We hire out welding equipment by the week to fabrication shops. We now need a collaborative welding robot arm on a wheeled cart, which a hirer's welder can roll to the job, plug in and teach by hand.

1. We expect to take 300 a year. It is a middle-priced product: cost matters, but a unit back in the depot earns nothing.
2. Payload is 10 kg with torch and bracket included, reach 1400 mm. It may hold full load at full stretch all shift.
3. It must lay a seam at any torch angle, repeat within ±0.1 mm, and move at 1 m/s between seams.
4. The arm weighs at most 40 kg, so that two people can lift it. The whole unit weighs at most 220 kg with a full 15 kg wire spool.
5. The cart, without arm and leads, stays within 800 × 1100 mm with its castors turned any way.
6. It must not tip on a floor that falls 5°, with the loaded arm stretched out over any side.
7. People work beside it without a fence: ISO 10218-1 and ISO/TS 15066. The arm holds its pose when power fails. There are emergency stops on cart and pendant.
8. The arm is sealed to IP54 against grinding dust and splashes, with as little as possible for hirers to snag.
9. It must fit:
   - tools to ISO 9409-1-50-4-M6
   - a 400 V three-phase, 32 A supply with the red four-pin connector
   - gas at 4 bar and air at 6 bar, on 8 mm hose
   - a 500 A welding source 300 wide, 620 long and 480 high, and its wire feeder
10. Our depot must be able to exchange a failed joint with hand tools, without cutting or soldering a wire.

The maker should be an ordinary builder of automation equipment, with machining, sheet metal, welding, finishing, printing and electronics assembly. It should have outside suppliers for castings, forgings, mouldings, extrusions, gears and bought drives.

The designer's answer:

**What full stretch asks of the arm**

The worst case is the arm level, fully out, with 10 kg on the flange. With the flange turned outward it stands 1.44 m from J2, so the payload alone asks 10 × 9.81 × 1.44 = 141 N·m there. I estimate another 140 N·m for links and drives, so J2 must hold about 281 N·m all shift. The elbow sees about 125 N·m on the same estimate, the first wrist joint about 21.

**Six axes with an offset wrist**

Any torch angle needs six axes. A wrist whose three axes meet in one point is easier to calculate, but its drives nest inside each other and each is a different build. I offset the axes instead, so three identical joints make the wrist. J2, J3 and J4 are parallel. The links are 660 and 626 mm, and with 114 mm across the wrist they give the 1400 mm.

Six joints then need only three sizes: shoulder (J1, J2), elbow (J3) and wrist (J4 to J6). All share one layout: a tee-shaped housing with the drive in its barrel, and a branch that takes a neighbouring piece.

**Gearing: play and a hole through the middle**

A planetary gearbox with one arc minute of play lets the torch wander 1400 × 0.00029 = 0.4 mm, which misses ±0.1 mm. I use strain wave gears with frameless motors on hollow shafts, which also leave room for wiring. A 19-bit encoder on each output resolves 2π × 1400 / 524,288 = 0.017 mm at full reach.

The flexspline stands still and the circular spline turns, so the true ratio is one more than the catalogue's. With 75% efficiency:

| | Motor gives | Reducer's mean limit | Needed (estimate) | Brake holds |
|---|---|---|---|---|
| J2 | 3.2 × 121 × 0.75 = 290 N·m | 281 | 281 | 3.5 × 121 = 423 |
| J3 | 1.7 × 101 × 0.75 = 129 N·m | 140 | 125 | 1.8 × 101 = 182 |
| J4 | 0.42 × 101 × 0.75 = 32 N·m | 51 | 21 | 0.6 × 101 = 61 |

J2 has no margin. The next gear size would give some, but would make both shoulder joints wider and heavier. J1's crossed roller bearing takes about the same 281 N·m as a tilting moment, against 450 allowed. The shoulder motors turn at 2700 rpm, or 134°/s at the joint, and I rate them at 120°/s. That gives 1 m/s anywhere beyond 0.48 m from the axis.

**Links and housings**

The upper arm is 6061 tube, 100 mm outside and 80 inside. The weakest section is the shoulder cone's socket round its end, 100 mm outside and 92 inside. At J2's peak that sees at most 400,000 / 27,800 = 14 MPa, and about three times as much at a screw hole, against some 97 for 6061-T6 in fatigue, so strength doesn't set the wall. The forearm is 75 × 4 mm tube.

A year takes 600 shoulder, 300 elbow and 900 wrist housings. Milled from solid, each tee would go mostly to chips, and die-casting tools are hard to pay back over three sizes at these numbers. I sand cast them in A356 with 4 to 5 mm walls behind the drive, and mill only bores, faces and threads. The forearm bend is cast the same way.

Motor shafts are 42CrMo4, hardened where the seals run, and ground. The caps are moulded ABS, with brass sleeves under the screws so that the plastic carries no clamp load. Most other metal parts of the arm are turned.

**Joints that come off in the depot**

Links meet at spigots in H7 sockets, held by a ring of radial countersunk screws: twelve M4 at the shoulder, eight M3 at the wrist. A flange with axial bolts would stand out beyond the barrel. A 3 mm pin lets each joint go on only one way round. A silicone band covers the screws, and an acetal ring closes the running gap.

The 48 V supply and the bus run from drive board to drive board with a plug at each end. At each joint they pass through a tube in the hollow shaft, with a bore of 20 mm at the shoulder. To exchange a joint, the depot takes off caps and bands, unplugs, and undoes two rings of screws. At J6 the torch holder and the tool flange come off too.

The torch cable is 36 mm thick and can't go through that bore. It runs outside, strapped to the forearm.

**The torch holder**

A milled column carries the torch parallel to the flange axis and 62 mm beside it, so its cable passes the 66 mm wide plate with 11 mm to spare. Two dowels at each face from column to clamp bring these pieces back to the same place after they have been taken apart. The column's pilot has 0.1 mm of play in the flange, so the torch tip is calibrated after fitting.

**A cart that is its own ballast**

A bolted aluminium frame would be lighter, but it has joints to work loose and puts no weight low down. I weld the cart from S235 sheet on an 8 mm floor, which weighs 35 kg and lies 108 mm above the ground. Source, controller and switch cabinet stand on it. The arm stands on a 12 mm deck over four posts. Its four M8 stand on a 170 mm circle. With the arm out over one of them, 281 N·m pulls about 281 / 0.17 = 1.7 kN on the opposite one.

Four braked castors are rated for 120 kg each, against about 61 kg if the load were even. With the arm out over a corner one of them carries far more, which is to be measured. The sheets are laser cut, some are folded, and the outer ones have their edges broken 0.3 mm for hands and powder coat. Doors have key locks against hirers. The mains inlet sits in a 60 mm recess, with its connector drooping.

**The shelf and the shoulder**

J2's axis is 760 mm above the ground and its barrel has a radius of 69 mm, so the barrel's underside is at 691. The shelf is at 688. Three millimetres would trap a finger. A riser of 22 mm would open the gap to 25, at the cost of another machined piece and a higher arm. I leave it out and let the controller's safety-rated limit stop J1 at 35° left of straight ahead. The arm reaches the cart's left by leaning over the top.

**Order of assembly**

1. Weld and coat the cart; fit castors, doors, feeder and electrical units.
2. Build each drive as a cartridge on the bench and lower it into its housing from the front.
3. Add output flange, cable tube, encoder reader and board.
4. Stack the arm upward from the foot, leading each run into the next joint.
5. Plug in the runs, fit the caps, set the zeros and J1's limit, then mount and calibrate the torch.

**Check against the brief**

1. Volume: the processes suit 300 a year. Price: not costed. Time out of the depot: not shown; the life of gears, bearings and twisting leads must be worked out.
2. Reach: met, 1400 mm from J2 to the wrist's centre. Payload all shift: holding at full stretch is to be tested. With the payload's centre 100 mm in front of the flange, J2 needs about 289 N·m against 281 and J3 133 against 128, though both stay under their peaks of 400 and 204. So neither can go on lifting there without pause, but the brief asks for holding. That takes at most 289 / 121 = 2.4 N·m from J2's motor and 133 / 101 = 1.3 from J3's, which give 3.2 and 1.7, and a reducer's mean limit counts only loads under which it turns. The test is for heat, since at standstill one phase of a motor can take twice its share. That is up to 2 × (2.4 / 3.2)² = 1.1 times its rated heat in J2 and 1.2 times in J3, so the controller must let the brakes take over long holds.
3. Torch angle: to be tested, since the outside torch cable limits how far the last joints can turn; to the left, J1's limit also restricts the choice of pose. Repeatability: to be tested. Speed: met by the gearing while no one is near; the controller caps the tool at 1.5 m/s.
4. Arm: estimated at 34 kg, to be weighed. Whole unit: missed, at an estimated 242 kg against 220, because the steel cart serves as ballast. The cart must lose at least 22 kg of steel, plus whatever the scanners and new castors add, and stiffness and tipping must be worked out again.
5. Size: met, 726 × 949 mm over swung castors and rear glands.
6. Tipping: estimated at 10° in the worst pose, without a spool; to be tested. Firm stand: missed, since there are no levelling feet and the braked tyres alone keep the cart in place. Castors with built-in screw-down feet, rated for the corner load once that is measured, must replace these. Separate feet at the front corners would stand in the castors' swing.
7. Safety standards: missed, as the scanners are still to be worked out; then to be tested. Against a chest ISO/TS 15066 allows about 280 / √(16 × 25,000) = 0.44 m/s, and that only with a blunt part. Except in hand guiding, scanners on the cart must slow the arm when someone comes near, and stop it before the bare wire can reach them. Their places, and the distances at which they act, must be worked out from the arm's reach and stopping time. Teaching by hand: missed. The tool has two plain buttons, and the only enabling switch is on the pendant; one within reach of the guiding hand, and the force that moves the arm, are still to be settled. Holding on power failure: met on estimated loads, since every brake exceeds its joint's load. Stops: met, one on the shelf and one on the pendant.
8. IP54: to be tested. Arm wiring is inside; the torch cable remains a snag. It hangs free from feeder to forearm, so the upper arm's strap must get a loop for it.
9. Interfaces: met. The flange has four M6 on a 50 mm circle, the inlet three poles and earth for 400 V and 32 A, and gas and air enter by 8 mm fittings for 10 bar. The source, 480 mm high, has 569 mm under the shelf, and the feeder is screwed on top.
10. Joint exchange: met. The tubes are bonded to their end pieces, so a bent link is replaced whole.

A nylon clip on the deck tethers a hose, held by one M5 screw. An M10 eye bolt would do so too, but its 25 mm eye invites a crane's hook, and the clip's 8 mm loop is too small for one. The cart must be lifted under its floor.

The model that follows doesn't have the scanners, the new castors, the lighter cart, the enabling switch for the guiding hand or the strap's loop yet. All but the loop hold up its release: scanners, castors and switch for safety, the lighter cart because its sheets depend on it.

design.py (build123d, millimetres) builds the pieces and their assembly, and ends with product, the parts list, where each made piece names the folder of its shop programs. Its other words: bodies: what moves as one, the first standing still; joins: how the copies of a body hold; joints: a tree, each at 0 in the pose drawn; couples: gears, screws, belts and cables; cables: drawn only; order: each copy with the way it comes from, and how far; show: about six seconds of the product at work; yearly: how many are made in a year; spec: the ratings, loads, sizes and flows of such a product; drives: what moves each axis; tools: tool points with their payload; unit: two parts of one bought reducer or screw. Part 1 of 5:

FILE: design.py
"""Six-axis collaborative welding arm, 1400 mm and 10 kg, on its welding cart."""

import math
from functools import cache

from build123d import *


# ---------------------------------------------------------------- axes
SHOULDER_HEIGHT = 145  # deck to J2
UPPER_ARM = 660  # J2 to J3
FOREARM = 626  # J3 to J4
SIDE_OFFSET = 159  # J5 from the plane of J1
TOOL_LENGTH = 106  # J5 to the flange's face
BASE_X, BASE_Y = 180, 108  # J1 on the deck
SWING, LIFT, BEND, PITCH, YAW, ROLL = 20, 60, 110, 69, -96, 90

# ---------------------------------------------------------------- screws and fits
THREAD = {2.5: 0.45, 3: 0.5, 4: 0.7, 5: 0.8, 6: 1, 8: 1.25, 10: 1.5, 12: 0.75, 20: 1.5, 25: 1.5}  # pitches; from M12 on they are fine
CORE = {2.5: 2.05, 3: 2.5, 4: 3.3, 5: 4.2, 6: 5, 8: 6.8, 10: 8.5, 12: 11.25}  # tap drills
CLEAR = {2.5: 2.9, 3: 3.4, 4: 4.5, 5: 5.5, 6: 6.6, 8: 9}
HEAD = {2.5: 4.5, 3: 5.5, 4: 7, 5: 8.5, 6: 10, 8: 13}
COUNTERBORE = {2.5: 5, 3: 6, 4: 8, 5: 9.5, 6: 11, 8: 14}
SUNK_HEAD = 2.24  # ISO 10642: head diameter over thread diameter
SINK = 0.1  # a countersunk head lies this far under a round face
SLIP = 0.06  # play of a spigot or a bonded seat, taken off the shaft
GRIP, PIN_GRIP = 0.04, 0.02  # interference of a hub on the motor shaft, and of a dowel
DOWEL_PLAY, CLOCK_PLAY = 0.03, 0.1  # the holes that slide on to dowels are reamed so much larger: for a pair that locates, and for one beside a pilot, which only clocks
BEARING_PLAY = 0.02  # the thin section bearings go on to g6 journals with a light push
LEAD = 0.5  # lead-in chamfer
SQUEEZED = 0.8  # an O-ring's groove is this part of its cord deep
CORD, CORD_GROOVE = 1.5, 2  # O-ring at the tip of each spigot, and the width of its step
FINE_CORD, FINE_GROOVE = 1, 1.35  # O-rings at the reducers, round the cap screws and under the tool flange, and the step for the last
PILOT_GROOVE, PILOT_LAND, FACE_GROOVE, FACE_LAND = 1.3, 0.5, 1.5, 0.5  # the reducer's O-rings: the groove in the output flange's pilot and that in the motor case's face, each with the land beside it

# ---------------------------------------------------------------- what all joints share
GAP = 1.5  # between a housing's front and the next link
BAND_THICK, STRETCH = 1.5, 1.6  # depth of a band's seat; how much smaller than it the band is moulded
CORE_BLEND = 2.5  # inside corners of the castings
SLANT = 10  # of the parting between housing and cap
CAP_DRAFT = 1.5
GASKET, GASKET_GAP = 2, 1.4  # EPDM sponge, free and squeezed
LUG_WIDE, LUG_LONG, POST_BLEND = 7.5, 15, 0.8
LIMITER, LIMITER_LONG, LIMITER_GRIP = {2.5: (2.7, 4), 3: (3.2, 4.5)}, 5, 0.06  # the brass sleeves that the cap screws clamp: bore and outside, length, and interference of the knurl
CAP_SCREW_LONG = 12
SPLINE_Z, RELIEF_Z, MESH_Z = -0.5, -3.2, -3.5  # front of the circular spline, floor of its recess for the flange's pilot, and front of the flexspline
PILOT_Z = RELIEF_Z + 0.2  # end of that pilot
CAM_STEP, TRACK_STEP = 0.5, 0.1  # the wave generator's seat is so much larger than the nose seal's track, and the shaft seal's track (h11) so much smaller than the bearing's bore
TRACK_HRC, TRACK_CASE = 56, 0.6  # both tracks are induction hardened so hard and so deep
BEARING_WIDE, SEAL_WIDE, WAVE_HIGH = 7, 4, 1.6
SEAL_GRIP, LIP_GRIP = 0.2, 0.5  # a lip seal is so much larger than its bore and smaller than its shaft
SPIRAL, SPIRAL_GROOVE, SPIRAL_DEEP, SPIRAL_EDGE = 0.8, 0.9, 0.6, 1  # the ring that locks the rear bearing in, its groove
HAT_PILOT, PILOT_PLAY, REDUCER_PLAY = 1, 0.01, 0.2  # reducer and end plate are centred on the motor case, and the reducer stands clear of the housing
SLIDE_PLAY = 0.4  # room for the slide ring to swell
PLATE_THICK, PILOT = 9, 1.5  # end plate and its pilot
BRAKE_AIR, HUB_PLAY = 0.1, 0.1  # on each side of the open brake's disc, and between the disc and its hexagon
TUBE_PLAY, TUBE_BEARING_WIDE, TUBE_FLOAT = 0.02, 4, 0.6  # play of the cable tube's seats; its bearing
CODE_GAP, SET_SCREW_LONG, SET_SCREW_ANGLES, READER_ANGLES = 0.25, 3, (90, 180), (225, 315)  # encoder, whose read heads ride 0.1 to 0.35 from their rings
CODE_THICK, CODE_HUB_Z = 1.5, 3.5  # the output's ring, and the motor shaft's end, from the rings' face
# DIN 988 shims, picked from 0.1 to 1 mm after measuring from the end plate: those under the pillars set the heads' gap to the motor's ring,
# and that on the cable tube brings the output's ring level with it, and with that the tube's bearing to its place
SHIM, SHIM_OUTSIDE = 0.5, {3: 6, 4: 8, 12: 18, 20: 28, 25: 35}
BOARD_THICK, CARRIER_THICK, SPACER, STUD, PILLAR_BORE = 1.6, 4, 3, 8, 8
PAD_THICK = 3.5  # gap pads and harness grip, before the board squeezes them
GRIP_PEG, GRIP_EAR = 3, 3  # the moulded peg that keys the harness grip in the carrier, and how far outside the grip's rim it stands
SLIT = 0.6  # through which finished leads are laid into the grips and guards
LANE_DEEP, DOVETAIL, DOVETAIL_ANGLE = 3.5, 27, 12  # the carrier's notch for the lane grip: its floor behind the leads, its width there, and its flanks
LANE_SQUEEZE, LANE_HEAD, LANE_AIR = 0.3, 1.5, 0.8  # that grip is so much wider than its notch, has a head so thick and so proud, and stands so far off the housing
PLATE_ANGLES, PLATE_PIN_ANGLE = (60, 120, 240, 300), 180  # from the branch
BRAKE_ANGLES = (0, 135, 225)
LEAD_PITCH, LEAD_NOTCH, NOTCH_CORNER = 3, 14, 4.5  # the three phase leads and their notch in the end plate
SENSOR_X = (-5.5, -10)  # the lead of the winding's thermistor, at the end plate and at the board
LANE_NOTCH, BOARD_NOTCH = 31, 18  # in the board, for the harness with its grip and for the joint's own leads
SIGNAL, SENSOR = 1.4, 1  # diameters of brake, encoder and button leads, and of the thermistor's
MOTOR_PLUG, SIGNAL_PLUG, MOTOR_AXIS, SIGNAL_AXIS = 8.5, 2, 2.5, 1.5  # how far these plugs stand out of their sockets, and how high their leads lie over the board
BEND_RATIO = 3.2  # a cable's bending radius over its diameter
KEY_PIN, KEY_LONG, KEY_PROUD = 3, 6, 2.5  # the pin that clocks each spigot, end plate and the tool flange
DRIVE_PIN, DRIVE_PIN_PROUD = 16, 3  # the longer one that clocks motor case and reducer in the housing
DRIVE_SLOT = 4  # the reducer takes that pin in a radial slot so long: the pilot alone centres it, and the pin only clocks it


class Cable:
    """A kind of cable in the arm, with its plug: its cores lie side by side at a socket, and in a bundle elsewhere."""

    def __init__(self, core, pitch, plug, axis, bundle, colours):
        self.core, self.plug, self.axis, self.bundle, self.colours = core, plug, axis, bundle, colours
        self.row = [(k - (len(bundle) - 1) / 2) * pitch for k in range(len(bundle))]
        self.turn = BEND_RATIO * core


# Up to the elbow two cores of 4 mm2 on XT60; beyond it four of 0.5 mm2 on Nano-Fit; beside them CAN and the two stop lines on JST GH
TRUNK = Cable(3.2, 7.2, 13, 4.2, [(-1.7, 1.3), (1.7, 1.3)], ("red", "black"))
SPUR = Cable(1.4, 1.5, 8, 2.5, [(-0.7, 0.6), (0.7, 0.6), (-0.7, 2), (0.7, 2)], ("red", "red", "black", "black"))
BUS = Cable(2.5, 0, 2, 2.2, [(0, -2.2)], ("violet",))
POWER_X, BUS_X = 1.5, 2.2  # supply and bus leave the cable tube so far to either side of its axis
POWER_Y, BUS_Y = 4.5, -8.7  # and lie here in the lane
CROSSING = 10.5  # in the elbow the trunk crosses the board at this height, since its socket has no room by the lane


class Seat:
    """A socket on a spigot, held by a ring of radial countersunk screws."""

    def __init__(self, outside, spigot, screw, length, count):
        self.outside, self.spigot, self.screw, self.length, self.count = outside, spigot, screw, length, count
        self.angles = [(k + 0.5) * 360 / count for k in range(count)]
        self.tapped = length + SINK + 1 - (outside - spigot) / 2


class Joint:
    """One size of joint. z points to the output and starts at the housing's front; x points along the branch."""

    def __init__(self, **sizes):
        self.__dict__.update(sizes)
        self.neck = self.barrel - 2  # the branch's diameter
        self.seat = Seat(self.neck - 2 * BAND_THICK, *self.socket)
        self.mid = GAP + self.band / 2  # middle of the band and its screws
        self.top = GAP + self.band + 1  # front of the output flange
        self.cross = self.mid - self.out  # where the branch's axis crosses
        self.end = self.cross - self.cap  # top of the cap
        self.mouth = self.branch + self.band / 2  # end of the branch
        self.room = self.barrel / 2 - self.wall
        self.ring_z = SPLINE_Z - self.spline_wide  # crossed roller bearing
        self.recess = self.front_ring + 1.8 * FINE_CORD  # in the circular spline, for the flange's pilot
        self.rear_ring = self.hat_bore + 2 * FACE_LAND  # bore of the O-ring behind the reducer
        self.hat_z = self.ring_z - self.ring_wide
        self.case_z = self.hat_z - self.hat_thick
        self.shoulder_z = self.case_z - self.case_flange
        self.ledge_z = self.shoulder_z - 3 * self.bolt - 3  # back of the housing's shoulder
        self.floor_z = self.shoulder_z + 1.5  # inside the motor case
        self.stack_z = self.floor_z - 1 - self.winding
        self.coil_z = self.stack_z - self.stack - self.winding
        self.pilot_z = self.coil_z - 2  # front of the end plate
        self.rear_z = self.pilot_z - SPIRAL_EDGE - SPIRAL_GROOVE  # front of the rear bearing
        self.lip_z = self.floor_z + BEARING_WIDE + WAVE_HIGH  # the wave spring bears on the motor case here
        self.plate_z = self.pilot_z - PILOT
        self.brake_z = self.plate_z - PLATE_THICK
        self.pillar = self.brake_long + 12
        self.carrier_z = self.brake_z - SHIM - self.pillar
        self.reader_z = self.carrier_z + BOARD_THICK
        self.code_z = self.carrier_z + 4  # face of both encoder rings
        self.spacer_z = self.carrier_z - CARRIER_THICK
        self.board_z = self.spacer_z - SPACER
        self.parts_z = self.board_z - BOARD_THICK  # the board's face that carries the parts
        self.tube_z = self.top + self.nut[1] + LEAD  # front of the cable tube
        self.spline_seat = self.ring_z - 1.5 * self.bolt + self.spline_screw  # the heads of the output flange's screws lie here
        self.nose = self.journal - 2
        self.pillar_shim = math.ceil(self.small)
        self.track = self.tube_bearing / 2 + 5  # the motor's encoder ring begins at this radius
        self.reader = 2 * self.track + 20
        self.reader_circle = self.reader - 6
        self.bolt_angles = [k * 360 / self.bolts for k in range(self.bolts)]
        self.pillar_angles = (self.pillar_angle, 180 - self.pillar_angle, 180 + self.pillar_angle, -self.pillar_angle)
        self.side = 1 if self.in_tube is not self.in_lane else -1  # the tube's supply socket lies on this side of the axis
        self.bus_r = self.board_hole / 2 + 1 + BUS.plug  # mouth of the tube's bus socket
        self.port_r = self.lead_r - BEND_RATIO * SIGNAL - SIGNAL_PLUG  # mouths of the encoder's and the thermistor's sockets

    def rim_z(self, x):
        return self.end + self.skirt - x * math.tan(math.radians(SLANT))

    def lugs(self):
        """Where the cap's posts stand on the housing."""
        spots = [polar(self.cap_circle / 2, a) for a in self.cap_angles]
        return [(x, y, round(self.rim_z(x) + 1.5, 1)) for x, y in spots]


# The outside of each size stands in the first two lines
SHOULDER = Joint(
    name="Shoulder", barrel=138, out=86, branch=82, cap=80, band=12, blend=4, skirt=20, corner=6,
    cap_circle=112, cap_angles=(30, 90, 150, 210, 270, 330), cap_screw=3, cap_wall=3,
    wall=5, socket=(124, 4, 12, 12), throat=109,
    size=32, teeth=81.3, spline=106, spline_wide=15.5, spline_circle=94, ring=131, ring_wide=22, ring_circle=120, race=5, hat_thick=4, hat_bore=108, front_ring=82,
    bolt=5, bolts=12, ring_screw=40, spline_screw=30,
    case=101, case_flange=6, stator=85, stack=30, winding=5.5, rim=2.2, air=63, rotor=51, wire=2,
    journal=40, bearing=52, seal=47, nose_seal=48, shaft_bore=32, tube=28, tube_seat=25, tube_bore=20, tube_bearing=32, nut=(30, 3.5),
    wave_thick=1.2, wave_free=2.8, preload=350,
    brake=80, brake_long=17, small=4, brake_screw=25, pillar_circle=91, pillar_angle=30,
    board=120, board_hole=20, pad=(20.5, 26.5, 15, 25), lane=55.5, lead_r=48.5, in_tube=TRUNK, in_lane=TRUNK,
    ratio=120, average=281, gear_peak=459, tilt=450, motor_torque=3.2, motor_peak=9, rpm=2700, brake_torque=3.5, rated=281, peak=400, speed=120)
ELBOW = Joint(
    name="Elbow", barrel=106, out=73, branch=66, cap=73, band=9, blend=6, skirt=21, corner=4,
    cap_circle=88, cap_angles=(45, 135, 225, 315), cap_screw=3, cap_wall=2.4,
    wall=4.5, socket=(95, 3, 8, 12), throat=84,
    size=25, teeth=63.5, spline=82, spline_wide=11.5, spline_circle=73, ring=100, ring_wide=18, ring_circle=92, race=3.5, hat_thick=3, hat_bore=82, front_ring=64,
    bolt=4, bolts=12, ring_screw=35, spline_screw=25,
    case=82, case_flange=6, stator=70, stack=25, winding=5, rim=2, air=51, rotor=40, wire=1.8,
    journal=30, bearing=42, seal=37, nose_seal=37, shaft_bore=24, tube=22, tube_seat=20, tube_bore=16, tube_bearing=27, nut=(24, 3),
    wave_thick=0.9, wave_free=2.6, preload=250,
    brake=62, brake_long=14, small=3, brake_screw=20, pillar_circle=75, pillar_angle=30,
    board=93, board_hole=14, pad=(15, 21.5, 12, 18), lane=42, lead_r=43, in_tube=SPUR, in_lane=TRUNK,
    ratio=100, average=140, gear_peak=204, tilt=200, motor_torque=1.7, motor_peak=4.8, rpm=3400, brake_torque=1.8, rated=128, peak=204, speed=180)
WRIST = Joint(
    name="Wrist", barrel=84, out=57, branch=57, cap=61, band=9, blend=6, skirt=20, corner=4,
    cap_circle=67, cap_angles=(60, 180, 300), cap_screw=2.5, cap_wall=2.2,
    wall=4, socket=(73, 3, 8, 8), throat=64,
    size=17, teeth=43.2, spline=58, spline_wide=8.5, spline_circle=52, ring=78, ring_wide=16, ring_circle=71, race=2.8, hat_thick=3, hat_bore=60, front_ring=44,
    bolt=3, bolts=8, ring_screw=30, spline_screw=20,
    case=62, case_flange=5, stator=50, stack=14, winding=4, rim=1.6, air=35, rotor=26, wire=1.4,
    journal=20, bearing=32, seal=28, nose_seal=26, shaft_bore=15, tube=14, tube_seat=12, tube_bore=9, tube_bearing=18, nut=(15, 2.5),
    wave_thick=0.5, wave_free=2.5, preload=100,
    brake=48, brake_long=12, small=2.5, brake_screw=20, pillar_circle=55, pillar_angle=40,
    board=72, board_hole=14, pad=(10, 17, 10, 14), lane=32.5, lead_r=34.5, in_tube=SPUR, in_lane=SPUR,
    ratio=100, average=51, gear_peak=70, tilt=100, motor_torque=0.42, motor_peak=1.2, rpm=3400, brake_torque=0.6, rated=31, peak=54, speed=180)
PAYLOAD = 10  # torch and holder are part of it
PLATE_SCREW_LONG, BOARD_SCREW_LONG, FLANGE_SCREW_LONG, SHORT_SCREW_LONG = 16, 16, 10, 6
PEG, PEG_BACK, PEG_PITCH = 1.7, 3, 2.5  # Nano-Fit sockets: their pegs, behind the mouth

# ---------------------------------------------------------------- foot and links
FOOT_D, FOOT_RIM, FOOT_FLARE = 190, 12, 44  # diameter, height of the rim, height where the flare ends
FOOT_BORE, FOOT_CIRCLE, FOOT_SEAT = 114, 170, 9  # four M8 and two 8 mm dowels
FOOT_SLOT = 10  # the second dowel lies in a radial slot so long, and only clocks the foot
FOOT_RING, FOOT_CORD, FOOT_GROOVE = 124, 2, 2.5  # O-ring between foot and deck
FOOT_BOLT_ANGLES, FOOT_DOWEL_ANGLES = (45, 135, 225, 315), (90, 270)
FOOT_TOP = SHOULDER_HEIGHT - SHOULDER.out + SHOULDER.band / 2
INLET_ANGLE, INLET_Z, INLET_R, INLET_SPOT = 200, 19, 71, 34  # the gland of the arm's lead; its spot face takes a socket wrench
INLET_THREAD, INLET_ACROSS, INLET_HIGH, INLET_LONG, ARM_LEAD = 20, 24, 24, 7, 11  # that gland: thread, across flats, height, and length of its thread; and the lead's diameter
UPPER_D, UPPER_BORE = 100, 80  # upper arm tube
CONE_END, UPPER_SEAM, UPPER_LAP, UPPER_FLARE = 143, 180, 30, 90  # from J2
UPPER_SEAT = Seat(UPPER_D, 92, 4, 10, 12)
FORE_D, FORE_BORE, FORE_LAP = 75, 67, 28  # forearm tube
FORE_SEAMS = (105, 472)  # from J3
FORE_SEAT = Seat(FORE_D, 68, 3, 8, 8)
SLEEVE_BORE, SLEEVE_MOUTH = 57, 62
CONE_BORE, CONE_NECK = 108, 84
BEND_WALL = 5
FORE_Z = ELBOW.mid + SHOULDER.branch + SHOULDER.out - ELBOW.out - (SIDE_OFFSET - WRIST.out - WRIST.branch)  # forearm's axis from the elbow housing
BEND_Z = ELBOW.top + 0.5  # the bend starts here
BEND_X = ELBOW.neck / 2 + FORE_Z - BEND_Z - FORE_D / 2  # and ends here
UPPER_STRAP, FORE_STRAP, STRAP_THICK = (144, 186), (398, 482), 2
STRAP_EYE_Z, STRAP_TURN, STRAP_CROSS = 445, -35, 70  # the loop for the torch cable: along the forearm, round it, and across it

# ---------------------------------------------------------------- tool end, from the front of J6
FLANGE_Z = TOOL_LENGTH + WRIST.cross
LIGHT_D, LIGHT_Z, LIGHT_TOP = 90, 29, 42
COLLAR_D, TOOL_BORE, TOOL_CIRCLE = 79, 62, 71
TOOL_ANGLES = (30, 90, 150, 210, 270, 330)
BUTTON_Z, BUTTON_ANGLES, TOOL_SOCKET_ANGLE, BUTTON_FLAT = 18.5, (205, 250), 135, 40
FLANGE_D, FLANGE_RIM, FLANGE_PILOT, WINDOW_D = 88, 6.5, 3, 5
BUTTON_SPOT, BUTTON_THREAD, TOOL_SOCKET_THREAD = 15, 12, 10
ISO_PILOT, ISO_CIRCLE, ISO_RECESS, ISO_DEEP, ISO_DOWEL, ISO_THREAD = 63, 50, 31.5, 6, 6, 11  # ISO 9409-1-50-4-M6
ISO_ANGLES = (45, 135, 225, 315)
TOOL_BOARD_D, TOOL_BOARD_Z, TOOL_BOARD_CIRCLE, TOOL_BOARD_ANGLES = 60, LIGHT_TOP - FLANGE_PILOT, 53, (90, 270)
TOOL_POWER_Y, TOOL_BUS_Y = 4.5, -3.7  # its sockets for supply and bus
TOOL_PIN_ANGLE = 15  # the pin that clocks the flange
TOOL_PLUG_R, COIL_R, COIL_PITCH = 18, 5.2, 2  # the sockets for the buttons and the outlet, and the coils in which their leads' slack lies
CLIP_D, CLIP_WIDE, CLIP_THICK, CLIP_HOLE, CLIP_REACH, CLIP_END = 5, 10, 1.2, 4.4, 10.5, 15.5  # the loop clamp that anchors the harness on J6's output flange
CLIP_X, CLIP_LIFT, CLIP_SCREW, CLIP_SCREW_LONG, CLIP_THREAD = 14, 8, 4, 20, 10.5  # its place, its spacer's length
CLIP_POST, CLIP_Z = Pos(CLIP_X, -CLIP_REACH, WRIST.top), WRIST.top + CLIP_LIFT + CLIP_THICK + CLIP_D / 2
# Each core's place in the clip, across and up. A shrink sleeve, which isn't drawn, makes the bundle 5.2 thick there, so that the clip squeezes it
CLIPPED = {SPUR: [(1.5, -0.2), (-1.5, -0.2), (0.7, -1.4), (-0.7, -1.4)], BUS: [(0, 1)]}
# Beyond the clip, supply and bus each lie in a loop of slack, so that their plugs are mated with the flange held 70 mm off: its middle, radius, and heights a quarter turn apart
LOOP_AT, LOOP_R, LOOP_Z = 14, 8.4, {SPUR: (19.5, 18, 19, 23, 26.5), BUS: (20.5, 23.5, 27.5, 28, 25.5)}

# ---------------------------------------------------------------- torch holder and torch, from the flange's face
COLUMN_WIDE, COLUMN_LONG, COLUMN_CORNER, COLUMN_SCREWS = 64, 114, 5, 51
COLUMN_SEAT, COLUMN_BORE, COLUMN_PILOT, COLUMN_DOWEL = 16, 34, 4, 6.5
COLUMN_PLAY = 0.1  # of its pilot, since its dowel has none in the standard's H7 hole
TORCH_PLATE_THICK = 12
ARM_WIDE, ARM_THICK, ARM_ROOT, ARM_BLEND = 24, 16, 44, 10
TORCH_OFFSET, TORCH_GRIP = 62, 34
CLAMP_Z, CLAMP_HIGH, CLAMP_WIDE, CLAMP_BACK, CLAMP_GAP = 228, 38, 60, 28, 1
CLAMP_SCREWS, ARM_SCREWS, ROOT_SCREWS, CLAMP_CAP = 46, (9, 29), 22, 24
DOWEL, DOWEL_LONG, DOWEL_PROUD = 4, 10, 4  # two at each face between the holder's pieces
COLUMN_DOWELS, ROOT_DOWELS, ARM_DOWELS = 52, (36, 15), (15, 30)  # how far apart they stand
TORCH_KEY, TORCH_PLAY = 2.5, 0.1  # one more stands this far into the torch's grip, whose shoulders have this play on the clamp
COLUMN_HOLE, ARM_HOLE, CLAMP_HOLE = (-8, 16, 4), (23, 5), (50, 30, 3)  # the small holes in their sides: place and diameter
HANDLE_D, HANDLE_Z, NUT_D, NUT_Z, SHANK_D, SHANK_Z, SLEEVE_D, SLEEVE_Z = 40, 132, 50, 304, 30, 320, 23, 348
SLEEVE_BEADS, BEAD_D, BEAD_WIDE = (323, 340), 25, 4
NECK_D, NECK_Z, NECK_BEND, NECK_RADIUS, NECK_STRAIGHT = 15, 400, 22, 80, 50
NOZZLE_D, NOZZLE_LONG, STICKOUT = 19, 85, 12
TORCH_CABLE = 36

# ---------------------------------------------------------------- cart
CART_WIDE, CART_LONG, CORNER = 620, 900, 40
CASTOR_HIGH, FLOOR_THICK, DECK_Z, DECK_THICK, TOP_Z, TOP_THICK, BACK_Z = 108, 8, 615, 12, 688, 3, 783
STEP_Y, TOP_Y, DECK_LONG, NOSE_LONG = 243, 312, 252, 220
SHEET, DOOR_GAP, RELIEF, BACK_CORNER = 2, 2, 1, 8
EDGE_BREAK = 0.3  # the cut edges of the cart's outer sheets are brushed off so far on both sides, before bending, welding and coating
FLOOR_Z, UNDER_DECK, HALF = CASTOR_HIGH + FLOOR_THICK, DECK_Z - DECK_THICK, CART_WIDE / 2
SLOPE = math.degrees(math.atan2(TOP_Z - DECK_Z, TOP_Y - STEP_Y))
DOOR_LOW, FRONT_DOOR_WIDE, FRONT_DOOR_TOP = 142, 510, 588
SIDE_DOOR_Y, SIDE_DOOR_TOP, SIDE_DOOR_KNEE = (248, 872), 664, (318, 590)
SLOT_WIDE, SLOT_LONG, SLOT_COLUMN, SLOT_ROW, SLOT_DOT = 8, 52, 14, 76, 39
FRONT_VENT, SIDE_VENT, REAR_VENT = (0, 340, 29, 3), (580, 370, 35, 4), (-90, 358, 17, 3)  # middle, height, columns, rows
FRONT_LOCKS, SIDE_LOCKS, SIDE_RAIL_Y = 332, 454, 611
RAIL_LONG, RAIL_WIDE, RAIL_THICK, RAIL_EDGE, MAGNET_D = 490, 60, 5, 14, 12
LOCK, LOCK_FLATS, LOCK_LONG, LOCK_PLAY, LOCK_NOTCH, LOCK_NUT = 19, 16, 12, 0.2, 28, (22, 3)  # cam lock for the usual 19 x 16 cut-out; its notch in the rail, and its nut
CAM_LONG, CAM_WIDE, CAM_THICK = 32, 16, 2
DOOR_STUDS, DOOR_STUD, DOOR_STUD_HEAD, DOOR_STUD_LONG, STUD_NOTCH = 220, 8, (14, 2.5), 10, 8.6  # a door stands on two of these, in notches of the lower rail
DOOR_TILT, DOOR_LIFT = 4, 23  # and comes off when it is tilted and lifted so far
RECESS_Y, RECESS_Z, RECESS_DEEP = (72, 175), (198, 582), 60
POST, POST_WALL = 40, 2.5
POSTS = [(side * x, y) for x, y in ((200, 34), (280, 215)) for side in (-1, 1)]
REAR_LEG, REAR_EDGE_GAP, REAR_PITCH = 5, 22, 240  # the rear posts are angles: thickness, and their screws from the corner and apart
CASTORS = [(-262, 82, -90), (262, 82, 0), (-262, 780, -90), (262, 780, -90)]  # place and heading
CASTOR_D, CASTOR_TRAIL, CASTOR_HOLES, CASTOR_PLATE = 80, 36, (60, 80), (85, 100, 3)
WASHER = {5: (5.3, 9, 0.9), 8: (8.4, 13, 1.2)}  # ribbed safety washers: bore, outside, thickness
SOURCE = ((-90, 572), (300, 620, 480))  # middle and size
CONTROLLER = ((165, 700), (170, 340, 280))
CABINET = ((165, 320), (170, 340, 400))
UNIT_FOOT, UNIT_PAD = 25, (30, 3)  # their screws lie this far in from the corners, each in a foot so wide and high
HOSE_CLIP_AT = (-254, 98)  # a loop clamp tethers a hose here, too small for a crane's hook: the cart is lifted under its floor
FITTINGS, DUST_CAPS = [(-260, 36), (-205, 36)], [(12, -18), (29, -6)]  # the torch's cooling air and blow-out air on the slope: across, and up from its foot; where their caps hang
FITTING_HOLE, FITTING_HIGH, FITTING_LONG, HOSE, HOSE_BORE = 12.2, 15, 24, 8, 5
GLAND_SIZES = {12: (15, 21, 7, 18), 20: (25, 27, 13, 26), 25: (30, 30, 17, 32)}  # by thread: across flats, height, bore, and the nut across flats
GLAND_THREAD, GLAND_PLAY = 10, 0.2
GLANDS = [(8, 30), (-118, 74)]  # M20, on the slope
SHELF_GLAND, SHELF_FITTING = (-126, 830), (-262, 850)  # behind the feeder: M25 for the welding lead, and the gas's elbow
DISPLAY_AT, DISPLAY, DISPLAY_CUT = (120, 50), (180, 76, 5), (168, 60)
MAINS_AT, MAINS_SCREWS, MAINS_DROOP, PLUG_LONG = (124, 530), 60, 45, 160  # the inlet in the recess
SWITCH_AT, SWITCH_BOX, PANEL_HOLE = (120, 558), (90, 70, 90), 22.3  # main switch on the far side
HAND_SLOT, HAND_SLOT_Z = (130, 30), 748
STOP_AT = (250, 760)  # stop button on the shelf, behind the screen and well outside the shoulder's sweep
REAR_ROW_Z, REAR_FITTINGS, REAR_GLANDS = 638, (-250, -162, -80), ((-200, 20), (200, 25))  # inlets for gas, cooling air and blow-out air; feeder lead and return lead
VALVE_X, VALVE, VALVE_PORTS, VALVE_SCREWS, VALVE_COIL = -9, (60, 30, 26), 30, 46, 32  # the air's valve inside the rear panel: place, body, how far apart its ports and screws are, and its coil's length
STUD_FLANGE, STUD_LONG, LUG_THICK, LUG_END, LUG_BARREL, EARTH = (12, 1.5), 12, 1.7, 18, 5.5, 5  # M6 earth studs with their lugs, and the 6 mm2 leads' diameter
FLOOR_STUDS = [(20, 90), (-120, 60), (-277, 420), (277, 420), (277, 700)]  # for the supply, the three doors and the rear panel
FRONT_STUD, SIDE_STUD, REAR_STUD = (-238, 260), (295, 230), (240, 450)
FEEDER_AT, FEEDER_WIDE, FEEDER_FOOT, SPOOL_D = (-194, 432), 188, 4, 270
FEEDER_SCREW, FEEDER_THREAD = 16, 12  # four M6 come up through the shelf and its feet
RIB_WIDE, RIB_HIGH, WINDOW_CORNER = 5, 3, 6
SCREEN_AT, SCREEN, SCREEN_LEAN = (168, 455), (250, 150, 22), 20
GLASS_X, GLASS = -11, (198, 124)
SCREEN_STOP, SCREEN_GRIP = (106, 40), (95, -10)  # the pendant's stop button, and the enabling switch on its back

FLIP = Rot(180, 0, 0)
UP, DOWN = (Align.CENTER, Align.CENTER, Align.MIN), (Align.CENTER, Align.CENTER, Align.MAX)


# ================================================================ features
def polar(r, angle):
    return r * math.cos(math.radians(angle)), r * math.sin(math.radians(angle))


def circle_of(d, z, angles):
    """Places on a bolt circle."""
    return [Pos(*polar(d / 2, a), z) for a in angles]


def radial(r, angles, z=0):
    """Places round a cylinder, each with its z pointing outward."""
    return [Rot(0, 0, a) * Pos(r, 0, z) * Rot(0, 90, 0) for a in angles]


def outline(points, plane=Plane.XY):
    """A closed sketch. A third number with a point is the radius of the arc that leads to it."""
    with BuildSketch(plane) as sketch:
        with BuildLine():
            for a, b in zip(points, points[1:] + points[:1]):
                RadiusArc(a[:2], b[:2], b[2]) if len(b) > 2 else Line(a[:2], b[:2])
        make_face()
    return sketch.sketch


def section(points):
    """Half the section of a round piece, as (radius, z)."""
    return outline(points, Plane.XZ)


def ring_section(inside, outside, z0, z1):
    return [(inside / 2, z0), (outside / 2, z0), (outside / 2, z1), (inside / 2, z1)]


def turned(points):
    with BuildPart() as part:
        revolve(section(points), Axis.Z)
    return part.part


def bent(points, thick, plane):
    """Section of a bent sheet. One face runs through the points, the metal lies to their left, and each bend has an inside radius of one thickness."""
    spots = [Vector(p) for p in points]
    ways = [(b - a).normalized() for a, b in zip(spots, spots[1:])]
    normals = [Vector(-w.Y, w.X) for w in (ways[0], *ways, ways[-1])]
    back = [p + (m + n) * (thick / (1 + m.dot(n))) for p, m, n in zip(spots, normals, normals[1:])]
    with BuildSketch(plane) as sheet:
        Polygon(*spots, *back[::-1], align=None)
        for p, q, a, b in zip(spots[1:], back[1:], ways, ways[1:]):
            for corner, radius in zip((q, p) if a.cross(b).Z > 0 else (p, q), (thick, 2 * thick)):
                fillet(sheet.vertices().sort_by_distance(corner)[0], radius)
    return sheet.sketch


def drill(d, depth):
    """A hole that goes down from each current place."""
    Cylinder(d / 2, depth, align=DOWN, mode=Mode.SUBTRACT)


def tap(d, depth):
    """A blind thread, drilled two pitches deeper."""
    drill(d, depth)
    drill(CORE[d], depth + 2 * THREAD[d])


def pin_hole(d, depth):
    """A dowel is pressed in here."""
    drill(d - PIN_GRIP, depth)


def socket_holes(seat, place):
    """Countersunk holes through a socket's wall."""
    head, hole, deep = SUNK_HEAD * seat.screw / 2 + SINK, CLEAR[seat.screw] / 2, (seat.outside - seat.spigot) / 2 + 1
    sunk = turned([(0, 0.1), (head + 0.1, 0.1), (hole, hole - head), (hole, -deep), (0, -deep)])
    with Locations([place * spot for spot in radial(seat.outside / 2, seat.angles)]):
        add(sunk, mode=Mode.SUBTRACT)


def spigot_holes(seat, place, wall=None):
    """Threads in a spigot; through its wall, if that is given."""
    with Locations([place * spot for spot in radial(seat.spigot / 2, seat.angles)]):
        drill(seat.screw, wall + 0.5) if wall else tap(seat.screw, seat.tapped)


def key_slot(j, place):
    """The open slot in a socket that takes the spigot's pin. The spigot comes in along the place's z."""
    with Locations(place * Pos(j.seat.spigot / 2 + 2, 0, KEY_PIN / 2 + LEAD)):
        Box(7, KEY_PIN + SLIP, j.band, align=DOWN, mode=Mode.SUBTRACT)


def key_hole(j, place):
    with Locations([place * spot for spot in radial(j.seat.spigot / 2, [0])]):
        pin_hole(KEY_PIN, KEY_LONG - KEY_PROUD)


def socket_section(j, z, way=1):
    """A joint's socket from the foot of the band's groove to its floor; the mouth is at z and the socket runs the given way."""
    root, bore = j.seat.outside / 2, j.seat.spigot / 2
    return [(r, z + way * h) for r, h in ((j.neck / 2, j.band), (root, j.band), (root, 0), (bore + LEAD, 0), (bore, LEAD), (bore, j.band + 1))]


def spigot_section(d, z, long, play=SLIP):
    """A spigot from its shoulder at z to its chamfered tip."""
    r, way = (d - play) / 2, math.copysign(1, long)
    return [(r, z), (r, z + long - way * LEAD), (r - LEAD, z + long)]


def sealed_spigot(j, z, way=1, short=0.2):
    """A joint's spigot from the socket's mouth at z to its tip, with the step in which the O-ring lies against the socket's floor."""
    step, land = j.band + 1 - SQUEEZED * CORD, j.seat.spigot / 2 - CORD_GROOVE
    return [*spigot_section(j.seat.spigot, z, way * step), (land, z + way * step), (land, z + way * (j.band + 1 - short))]


def branch_frame(j):
    """z runs out along the branch from the barrel's axis; x points to the output."""
    return Location(Plane((0, 0, j.cross), x_dir=(0, 0, 1), z_dir=(1, 0, 0)))


def drive_pin(j, z):
    """Between the first two screws of the outer ring."""
    return circle_of(j.ring_circle, z, [180 / j.bolts])[0]


def drive_slot(j):
    """The reducer's slot for that pin, on the face between flexspline and bearing."""
    with BuildSketch(Plane(drive_pin(j, j.hat_z))) as slot:
        SlotOverall(DRIVE_SLOT, KEY_PIN + SLIP, rotation=180 / j.bolts)
    return slot.sketch


def rim_plane(j):
    """The housing's slanted back face; z points into the cap."""
    return Plane(Pos(0, 0, j.rim_z(0)) * Rot(0, SLANT, 0) * FLIP)


# ================================================================ the made pieces of a joint
@cache
def housing_skin(j, stock=0):
    """Barrel and branch with their blend. Stock lengthens both for the foundry."""
    with BuildPart() as skin:
        with Locations((0, 0, stock)):
            Cylinder(j.barrel / 2, stock - j.end + 10, align=DOWN)
        with Locations(branch_frame(j) * Rot(0, 0, 180)):
            Cylinder(j.neck / 2, j.mouth + stock, align=UP)
        fillet([e for e in skin.edges() if e.geom_type not in (GeomType.LINE, GeomType.CIRCLE)], j.blend)
        split(bisect_by=rim_plane(j).offset(stock), keep=Keep.BOTTOM)
    return skin.part


@cache
def housing_room(j):
    """What the core leaves behind the shoulder and in the branch."""
    with BuildPart() as room:
        with Locations(branch_frame(j) * Rot(0, 0, 180)):
            bore = Cylinder(j.seat.spigot / 2 - 3.5, j.mouth + 5, align=UP)
        with Locations(Rot(0, 0, 180)):  # the barrel's wall runs on across the branch, round the bearing
            Cylinder(j.barrel / 2, -j.end, align=DOWN, mode=Mode.SUBTRACT)
        fillet([e for e in room.edges() if e.geom_type not in (GeomType.LINE, GeomType.CIRCLE)], CORE_BLEND)
        add(bore - Pos(0, 0, j.ledge_z) * Solid.make_cylinder(j.barrel, -j.ledge_z))
        revolve(section([(0, j.ledge_z + 1), (j.room - 4, j.ledge_z + 1), (j.room, j.ledge_z - 3, 4), (j.room, j.end - 5), (0, j.end - 5)]), Axis.Z)
        for angle, (x, y, z) in zip(j.cap_angles, j.lugs()):
            with BuildSketch(Plane.XY.offset(z + LUG_LONG)) as lug:  # for a cap screw, with its fillets to the wall
                Circle(j.room + 1)
                Circle(j.room, mode=Mode.SUBTRACT)
                with Locations(Pos(x, y) * Rot(0, 0, angle) * Pos(10, 0)):
                    SlotCenterToCenter(20, LUG_WIDE)
                fillet([v for v in lug.vertices() if abs(math.hypot(v.X, v.Y) - j.room) < 0.001 and math.hypot(v.X - x, v.Y - y) < 15], CORE_BLEND)
                with Locations((x, y)):
                    Circle(LUG_WIDE + 5, mode=Mode.INTERSECT)
            extrude(amount=-60, mode=Mode.SUBTRACT)
    return room.part


def post_d(j):
    return COUNTERBORE[j.cap_screw] + 2.6


@cache
def make_housing(j):
    """Cast tee: the drive lies in the barrel, the branch is the socket for the piece before."""
    socket = branch_frame(j) * Pos(0, 0, j.branch) * FLIP
    with BuildPart() as tee:
        add(housing_skin(j))
        chamfer([e for e in tee.edges().filter_by(GeomType.CIRCLE) if abs(e.center().Z) < 0.01], 1)
        add(housing_room(j), mode=Mode.SUBTRACT)
        revolve(section([(0, 0), (j.ring / 2 + LEAD, 0), (j.ring / 2, -LEAD), (j.ring / 2, j.shoulder_z), (j.throat / 2, j.shoulder_z), (j.throat / 2, j.ledge_z), (0, j.ledge_z)]), Axis.Z, mode=Mode.SUBTRACT)
        with Locations(circle_of(j.ring_circle, j.shoulder_z, j.bolt_angles)):
            tap(j.bolt, 2 * j.bolt + 1)
        with Locations(drive_pin(j, j.shoulder_z)):
            drill(KEY_PIN + CLOCK_PLAY, DRIVE_PIN_PROUD + LEAD)
        with Locations(socket):
            add(turned([(j.barrel, j.band / 2), *socket_section(j, -j.band / 2)[1:], (0, j.band / 2 + 1), (0, -j.band), (j.barrel, -j.band)]), mode=Mode.SUBTRACT)
        socket_holes(j.seat, socket)
        key_slot(j, socket)
        with Locations([Pos(*lug) * FLIP for lug in j.lugs()]):
            Cylinder(post_d(j) / 2 + 0.2, 6, align=UP, mode=Mode.SUBTRACT)  # spot face, which also centres the cap's post
            tap(j.cap_screw, CAP_SCREW_LONG - LIMITER_LONG + 1)
    return tee.part


def cap_body(j, wall=0):
    """The cap's outer shape, or the room in it, before the slanted rim is cut."""
    deep = j.skirt + j.barrel / 2 * math.tan(math.radians(SLANT))
    slope = math.tan(math.radians(CAP_DRAFT))
    with BuildPart() as body:
        with Locations((0, 0, j.end + wall)):
            Cone(j.barrel / 2 - wall - (deep - wall) * slope, j.barrel / 2 - wall + 10 * slope, deep - wall + 10, align=UP)
        fillet(body.edges().sort_by(Axis.Z)[0], j.corner - wall)
    return body.part


def post_section(j, z):
    """One of the cap's posts, over a lug at z. Its limiter stands on the lug, and the O-ring round that lies between lug and post."""
    r, slope = post_d(j) / 2 - 0.2, math.tan(math.radians(0.6))
    roof, foot = j.end + j.cap_wall, z - SQUEEZED * FINE_CORD
    root = r + (foot - roof) * slope
    return [(0, foot), (r, foot), (root, roof + POST_BLEND), (root + POST_BLEND, roof, -POST_BLEND), (root + POST_BLEND, roof - 0.5), (0, roof - 0.5)]


def post_hole_section(j, z):
    r, slope = COUNTERBORE[j.cap_screw] / 2 - 0.1, math.tan(math.radians(0.6))
    hole, foot, floor = (LIMITER[j.cap_screw][1] - LIMITER_GRIP) / 2, z - SQUEEZED * FINE_CORD, z - LIMITER_LONG
    return [(0, foot), (hole, foot), (hole, floor), (r, floor), (r + (floor - j.end + 1) * slope, j.end - 1), (0, j.end - 1)]


@cache
def make_cap(j):
    """Flat moulded cap, deepest on the side away from the branch."""
    with BuildPart() as shell:
        add(cap_body(j))
        add(cap_body(j, j.cap_wall), mode=Mode.SUBTRACT)
        split(bisect_by=rim_plane(j).offset(GASKET_GAP), keep=Keep.TOP)
        for x, y, z in j.lugs():
            with Locations((x, y, 0)):
                add(turned(post_section(j, z)))
                add(turned(post_hole_section(j, z)), mode=Mode.SUBTRACT)
    return shell.part


def gasket_sizes(j):
    return j.barrel - 7.6, j.barrel - 1.4


@cache
def make_gasket(j):
    return turned(ring_section(*gasket_sizes(j), 0, GASKET))


def band_bore(j):
    return j.seat.outside - STRETCH


@cache
def make_band(j):
    """Rubber band over a socket's screws."""
    r, out, h = band_bore(j) / 2, j.neck / 2 + 0.3, j.band / 2
    return turned([(r, -h), (out - 0.4, -h), (out, 0.4 - h), (out, h - 0.4), (out - 0.4, h), (r, h)])


def slide_ring_section(j):
    r = (j.ring - SLIDE_PLAY) / 2
    return [(r - 3, -1.5), (r - 0.3, -1.5), (r, -1.2), (r, 0), (j.neck / 2, 0), (j.neck / 2, GAP - 0.3), (r - 3, GAP - 0.3)]


@cache
def make_slide_ring(j):
    """Floats between the housing and the next link, and closes the gap beside the band."""
    return turned(slide_ring_section(j))


def motor_case_section(j):
    bore, seat, seal, boss, rim = j.stator / 2 + SLIP / 2, j.bearing / 2, j.seal / 2, j.bearing / 2 + 3.5, (j.ring - SLIP) / 2
    lip, front, pilot, step = j.journal / 2 + 2.5, j.lip_z + 1.5 + SEAL_WIDE, (j.hat_bore - PILOT_PLAY) / 2, j.case_z + HAT_PILOT
    return [(seal + 0.3, front), (boss - LEAD, front), (boss, front - LEAD), (boss, step), (pilot - 0.3, step), (pilot, step - 0.3), (pilot, j.case_z), (rim - LEAD, j.case_z), (rim, j.case_z - LEAD),
            (rim, j.shoulder_z + LEAD), (rim - LEAD, j.shoulder_z), (j.case / 2, j.shoulder_z), (j.case / 2, j.plate_z + LEAD), (j.case / 2 - LEAD, j.plate_z),
            (bore + 0.3, j.plate_z), (bore, j.plate_z + 0.3), (bore, j.stack_z), (j.stator / 2 - j.rim + 0.8, j.stack_z), (j.stator / 2 - j.rim + 0.8, j.floor_z),
            (seat + LEAD, j.floor_z), (seat, j.floor_z + LEAD), (seat, j.lip_z), (lip, j.lip_z), (lip, j.lip_z + 1.5), (seal, j.lip_z + 1.5), (seal, front - 0.3)]


def plate_circle(j):
    return (j.case + j.stator) / 2 - 1


def plate_pin(j):
    return circle_of(plate_circle(j), j.plate_z, [PLATE_PIN_ANGLE])[0]


@cache
def make_motor_case(j):
    """Holds the stator, which is bonded in a jig that clocks its leads to the pins, and the front bearing with its wave spring and seal. An O-ring inside the bolt ring seals it to the reducer."""
    with BuildPart() as case:
        revolve(section(motor_case_section(j)), Axis.Z)
        revolve(section(ring_section(j.rear_ring, j.rear_ring + 2 * FACE_GROOVE, j.case_z - SQUEEZED * FINE_CORD, j.case_z)), Axis.Z, mode=Mode.SUBTRACT)
        with Locations(circle_of(j.ring_circle, j.case_z, j.bolt_angles)):
            drill(CLEAR[j.bolt], j.case_flange)
        with Locations([spot * FLIP for spot in circle_of(plate_circle(j), j.plate_z, PLATE_ANGLES)]):
            tap(j.small, PLATE_SCREW_LONG - PLATE_THICK + 1)
        with Locations(drive_pin(j, j.case_z)):
            pin_hole(KEY_PIN, j.case_flange)
        with Locations(plate_pin(j) * FLIP):
            pin_hole(KEY_PIN, KEY_LONG - KEY_PROUD)
    return case.part


def end_plate_section(j):
    seat, hole, rim, pilot = j.bearing / 2, j.journal / 2 + 2.5, j.case / 2, (j.stator + SLIP - PILOT_PLAY) / 2
    lip_z = j.rear_z - BEARING_WIDE
    return [(seat + 0.3, j.pilot_z), (pilot - 0.3, j.pilot_z), (pilot, j.pilot_z - 0.3), (pilot, j.plate_z), (rim - 0.3, j.plate_z), (rim, j.plate_z - 0.3),
            (rim, j.brake_z + 0.3), (rim - 0.3, j.brake_z), (hole, j.brake_z), (hole, lip_z), (seat, lip_z), (seat, j.pilot_z - 0.3)]


def brake_circle(j):
    return j.brake - HEAD[j.small] - 2


def lead_notch_r(j):
    return j.stator / 2 - j.rim - 4


@cache
def make_end_plate(j):
    """Closes the motor case; carries the brake, the pillars and the rear bearing, which takes the wave generator's thrust both ways."""
    with BuildPart() as plate:
        revolve(section(end_plate_section(j)), Axis.Z)
        revolve(section(ring_section(j.bearing - 1, j.bearing + 2 * SPIRAL_DEEP, j.rear_z, j.rear_z + SPIRAL_GROOVE)), Axis.Z, mode=Mode.SUBTRACT)
        with Locations([spot * FLIP for spot in circle_of(plate_circle(j), j.brake_z, PLATE_ANGLES)]):
            drill(CLEAR[j.small], PLATE_THICK + PILOT)
        with Locations([spot * FLIP for spot in circle_of(j.pillar_circle, j.brake_z, j.pillar_angles) + circle_of(brake_circle(j), j.brake_z, BRAKE_ANGLES)]):
            drill(j.small, PLATE_THICK + PILOT)
        with Locations(plate_pin(j)):
            drill(KEY_PIN + CLOCK_PLAY, KEY_PROUD + LEAD)
        with BuildSketch(Plane.XY.offset(j.pilot_z)):  # notch for the phase leads
            with Locations((0, lead_notch_r(j) + 15)):
                RectangleRounded(LEAD_NOTCH, 30, NOTCH_CORNER)
        extrude(amount=-PLATE_THICK - PILOT, mode=Mode.SUBTRACT)
    return plate.part


def shaft_steps(j):
    """The motor shaft from its nose back: (diameter, z where that step ends). Wave generator and front bearing pass over the seals' tracks without touching them."""
    journal, rotor_z = j.journal - BEARING_PLAY, j.stack_z + 2
    return [(j.nose, PILOT_Z), (j.nose + CAM_STEP, j.ring_z - 2), (j.journal - TRACK_STEP, j.lip_z), (journal, j.floor_z), (j.journal + 4, j.floor_z - 1), (j.rotor + 3, rotor_z),
            (j.rotor - SLIP, j.stack_z - j.stack - 2), (j.journal + 4, j.rear_z), (journal, j.rear_z - BEARING_WIDE + 0.2), (j.nose, j.code_z + CODE_HUB_Z)]

def motor_shaft_section(j):
    """The chamfers of the bore are the centres on which it is ground."""
    bore, z, last = j.shaft_bore / 2, 1, 0
    points, steps = [(bore, z - LEAD), (bore + LEAD, z)], shaft_steps(j)
    for (d, end), (following, _) in zip(steps, steps[1:] + [(0, 0)]):
        points += [(d / 2 - 0.3, z)] * (d - last > 0.6) + [(d / 2, z - 0.3 * (d > last))]
        points += [(d / 2, end + 0.3), (d / 2 - 0.3, end)] if d > following else [(d / 2, end)]
        z, last = end, d
    return points + [(bore + LEAD, z), (bore, z + LEAD)]


@cache
def make_motor_shaft(j):
    """Bored true to its seats: wave generator, front bearing, rotor, rear bearing, brake hub and encoder ring sit on it."""
    return turned(motor_shaft_section(j))


def output_flange_section(j):
    hub, pilot, seal, tube = j.spline / 2 - 0.5, (j.recess - SLIP) / 2, j.nose_seal / 2, j.tube_seat / 2
    rim = (j.seat.spigot - SLIP) / 2
    return [(tube + 0.3, j.top), *sealed_spigot(j, GAP, short=0)[:0:-1], (rim, GAP + 0.3), (rim - 0.3, GAP), (hub, GAP), (hub, SPLINE_Z),
            (pilot, SPLINE_Z), (pilot, PILOT_Z + 0.2), (pilot - 0.2, PILOT_Z), (seal + 0.3, PILOT_Z), (seal, PILOT_Z + 0.3), (seal, GAP),
            (tube + 0.3, GAP), (tube, GAP + 0.3), (tube, j.top - 0.3)]


def pilot_groove(j):
    """Its root diameter, and the z of its flanks."""
    return j.recess - 2 * SQUEEZED * FINE_CORD, PILOT_Z + PILOT_LAND, PILOT_Z + PILOT_LAND + PILOT_GROOVE


@cache
def make_output_flange(j):
    """Screwed to the circular spline, and sealed to it by an O-ring on its pilot; its rim is the spigot for the next link."""
    root, low, high = pilot_groove(j)
    with BuildPart() as flange:
        revolve(section(output_flange_section(j)), Axis.Z)
        revolve(section(ring_section(root, j.recess, low, high)), Axis.Z, mode=Mode.SUBTRACT)
        with Locations(circle_of(j.spline_circle, j.top, j.bolt_angles)):
            drill(CLEAR[j.bolt], j.top - SPLINE_Z)
            drill(COUNTERBORE[j.bolt], j.top - j.spline_seat)
        spigot_holes(j.seat, Pos(0, 0, j.mid))
        key_hole(j, Pos(0, 0, j.mid))
        if j is WRIST:
            with Locations(CLIP_POST):
                tap(CLIP_SCREW, CLIP_THREAD)
    return flange.part


def cable_tube_section(j):
    r, seat, bore, step, rear = j.tube / 2, (j.tube_seat - TUBE_PLAY) / 2, j.tube_bore / 2, j.code_z + CODE_THICK + SHIM, j.reader_z - TUBE_BEARING_WIDE
    return [(bore, j.tube_z), (seat - LEAD, j.tube_z), (seat, j.tube_z - LEAD), (seat, GAP), (r, GAP), (r, step), (seat, step), (seat, rear + 0.3), (seat - 0.3, rear), (bore, rear)]


@cache
def make_cable_tube(j):
    """Leads the harness through the motor shaft and brings the output's angle back to its encoder. A nut holds it in the flange, and its rear end runs in a bearing."""
    return turned(cable_tube_section(j))


def disc_outline(j, lane_notch):
    """What carrier and drive board share: a disc on four pillars, notched for the harness and its plugs, the leads and the cap's lugs."""
    with BuildSketch() as disc:
        Circle(j.board / 2)
        add(lane_notch, mode=Mode.SUBTRACT)
        lugs = [(a, j.cap_circle / 2 - LUG_WIDE / 2 - 1.2, 0, LUG_WIDE + 3) for a in j.cap_angles]
        leads = [(a, j.port_r + SIGNAL_PLUG, way * LEAD_PITCH, BOARD_NOTCH) for a, way in ((90, 1), (270, -1))]
        for angle, start, aside, wide in leads + lugs:
            with Locations(Rot(0, 0, angle) * Pos(start + 20, aside)):
                RectangleRounded(40, wide, 2, mode=Mode.SUBTRACT)
    return disc.sketch


def lane_outline(j, wide, angle=0):
    """A notch at the lane, so wide at its floor; the angle draws its flanks together."""
    floor, mouth = j.lane - LANE_DEEP, wide - 2 * (j.room - j.lane + LANE_DEEP) * math.tan(math.radians(angle))
    with BuildSketch() as notch:
        Polygon((floor, -wide / 2), (j.room, -mouth / 2), (j.room, mouth / 2), (floor, wide / 2), align=None)
        fillet(notch.vertices().group_by(Axis.X)[0], 1)
    return notch.sketch


def pillar_hole(j):
    return j.small + 0.3


def carrier_outline(j):
    return disc_outline(j, lane_outline(j, DOVETAIL, DOVETAIL_ANGLE))


def grip_peg(j, z):
    return Pos(0, -j.tube_bearing / 2 - GRIP_EAR, z)


def carrier_bores(j):
    """Diameter and depth of the bearing's seat, and the diameter of the way through."""
    return j.tube_bearing + TUBE_PLAY, TUBE_BEARING_WIDE - BOARD_THICK + TUBE_FLOAT, j.tube_bearing - 4


@cache
def make_carrier(j):
    """Holds the cable tube's bearing, the reader and both grips of the harness, and leads the drive's heat into the pillars."""
    seat, deep, through = carrier_bores(j)
    with BuildPart() as plate:
        extrude(carrier_outline(j), CARRIER_THICK)
        revolve(section([(0, CARRIER_THICK), (seat / 2 + 0.3, CARRIER_THICK), (seat / 2, CARRIER_THICK - 0.3), (seat / 2, CARRIER_THICK - deep), (through / 2, CARRIER_THICK - deep), (through / 2, 0), (0, 0)]),
                Axis.Z, mode=Mode.SUBTRACT)
        with Locations(circle_of(j.pillar_circle, CARRIER_THICK, j.pillar_angles)):
            drill(pillar_hole(j), CARRIER_THICK)
        with Locations(circle_of(j.reader_circle, CARRIER_THICK, READER_ANGLES)):
            drill(2.5, CARRIER_THICK)
        with Locations(grip_peg(j, CARRIER_THICK)):
            drill(GRIP_PEG, CARRIER_THICK)
    return plate.part


@cache
def make_harness_grip(j):
    """Rubber, and slit, so that it opens like a jaw for the finished leads. The board squeezes it on to the carrier, where its peg keys it, and it takes the harness's twist before the plugs."""
    supply = j.in_tube
    with BuildPart() as grip:
        with BuildSketch():
            Circle(j.tube_bearing / 2)
            SlotCenterPoint((0, -j.tube_bearing / 2), tuple(grip_peg(j, 0).position)[:2], 2 * GRIP_PEG)
            with Locations((j.side * POWER_X, 0)):
                SlotCenterToCenter(2 * supply.row[-1], supply.core, rotation=90, mode=Mode.SUBTRACT)
            with Locations((-j.side * BUS_X, 0)):
                Circle(BUS.core / 2, mode=Mode.SUBTRACT)
            with Locations((j.side * (POWER_X - j.tube_bearing / 2), 0)):
                Rectangle(j.tube_bearing, SLIT, mode=Mode.SUBTRACT)
        extrude(amount=PAD_THICK)
        with Locations(grip_peg(j, PAD_THICK)):
            Cone(GRIP_PEG / 2, GRIP_PEG / 2 - 0.2, GRIP_PEG, align=UP)
    return grip.part


@cache
def make_lane_grip(j):
    """Rubber. The finished leads are pressed in through its slits, and it is pushed from the cap's side into the carrier's dovetail, which shuts them; its head takes their pull."""
    supply = j.in_lane
    leads = [(BUS, BUS_Y, 0), *([(supply, POWER_Y + y, 0) for y in supply.row] if supply is TRUNK else [(supply, POWER_Y, 2 * supply.row[-1])])]
    with BuildPart() as grip:
        extrude(lane_outline(j, DOVETAIL + LANE_SQUEEZE, DOVETAIL_ANGLE), CARRIER_THICK)
        extrude(lane_outline(j, DOVETAIL + 2 * LANE_HEAD), -LANE_HEAD)
        with Locations(Rot(0, 0, 180)):
            Cylinder(j.room - LANE_AIR, 3 * CARRIER_THICK, mode=Mode.INTERSECT)
        with BuildSketch():
            for kind, y, row in leads:
                with Locations((j.lane + kind.core / 2, y)):
                    SlotCenterToCenter(row, kind.core, rotation=90) if row else Circle(kind.core / 2)
                    Rectangle(j.room - j.lane, SLIT, align=(Align.MIN, Align.CENTER))
        extrude(amount=CARRIER_THICK + 1, both=True, mode=Mode.SUBTRACT)
    return grip.part


def lane_mouth(j, cable):
    """The x of a lane socket's mouth: before it lie the plug and the cable's bend."""
    if cable is TRUNK and j.side > 0:
        return -POWER_X - cable.turn - cable.plug
    return j.lane + cable.core / 2 - cable.turn - cable.plug


def power_sockets(j):
    """Mouth and heading of the sockets for the supply through the tube, the supply down the lane, and the motor."""
    return (((j.side * (POWER_X + j.in_tube.turn + j.in_tube.plug), 0), 90 + j.side * 90), ((lane_mouth(j, j.in_lane), POWER_Y), 0),
            ((0, j.lead_r - BEND_RATIO * j.wire - MOTOR_PLUG), 90))


@cache
def make_drive_board(j):
    """The joint's servo drive, bare."""
    pins = [len(cable.row) * (cable is SPUR) for cable in (j.in_tube, j.in_lane)] + [3 * (j is WRIST)]  # of the sockets that are Nano-Fit
    with BuildPart() as board:
        extrude(disc_outline(j, lane_outline(j, LANE_NOTCH)), BOARD_THICK)
        with Locations((0, 0, BOARD_THICK)):
            drill(j.board_hole, BOARD_THICK)
        with Locations(circle_of(j.pillar_circle, BOARD_THICK, j.pillar_angles)):
            drill(pillar_hole(j), BOARD_THICK)
        for ((x, y), facing), count in zip(power_sockets(j), pins):
            if count:  # the board lies turned over, with its parts toward the cap
                with Locations([Pos(x, -y, BOARD_THICK) * Rot(0, 0, -facing) * Pos(-PEG_BACK, side * (count - 1) * PEG_PITCH / 2) for side in (-1, 1)]):
                    drill(PEG, BOARD_THICK)
    return board.part


def roller_track(j, side):
    """Where the rings of the crossed roller bearing part, front to back: the raceway lies behind the inner ring's threads. The rollers are drawn as a ridge on that ring."""
    front, r, z, h = j.spline / 2 + 0.5, (j.ring_circle - CLEAR[j.bolt] + j.teeth + 2) / 4, j.hat_z + j.race + 2, j.race
    gap, play, step = side * 0.35, side * 0.05, z + h + 1
    return [(front + gap, j.ring_z), (front + gap, step - gap), (r + gap, step - gap), (r + gap, z + h), (r + play, z + h), (r + play + h, z), (r + play, z - h), (r + gap, z - h)]


def race_thread(j):
    return 1.5 * j.bolt + 1


@cache
def make_roller_outer_ring(j):
    track, rim = roller_track(j, 1), (j.ring - REDUCER_PLAY) / 2
    with BuildPart() as ring:
        revolve(section([*track, (track[-1][0], j.hat_z), (rim, j.hat_z), (rim, j.ring_z - 0.3), (rim - 0.3, j.ring_z)]), Axis.Z)
        with Locations(circle_of(j.ring_circle, j.ring_z, j.bolt_angles)):
            drill(CLEAR[j.bolt], j.ring_wide)
        extrude(drive_slot(j), KEY_LONG, mode=Mode.SUBTRACT)
    return ring.part


@cache
def make_roller_inner_ring(j):
    track, bore = roller_track(j, -1), j.teeth / 2 + 1
    with BuildPart() as ring:
        revolve(section([*track, (track[-1][0], j.hat_z + 0.5), (bore, j.hat_z + 0.5), (bore, j.ring_z)]), Axis.Z)
        with Locations(circle_of(j.spline_circle, j.ring_z, j.bolt_angles)):
            drill(j.bolt, race_thread(j))
    return ring.part


@cache
def make_circular_spline(j):
    r, recess, z = j.teeth / 2 + 0.3, j.recess / 2, SPLINE_Z
    with BuildPart() as spline:
        revolve(section([(r, RELIEF_Z), (recess, RELIEF_Z), (recess, z - LEAD), (recess + 0.3, z), (j.spline / 2 - LEAD, z), (j.spline / 2, z - LEAD), (j.spline / 2, j.ring_z), (r, j.ring_z)]), Axis.Z)
        with Locations(circle_of(j.spline_circle, z, j.bolt_angles)):
            drill(CLEAR[j.bolt], j.spline_wide)
    return spline.part
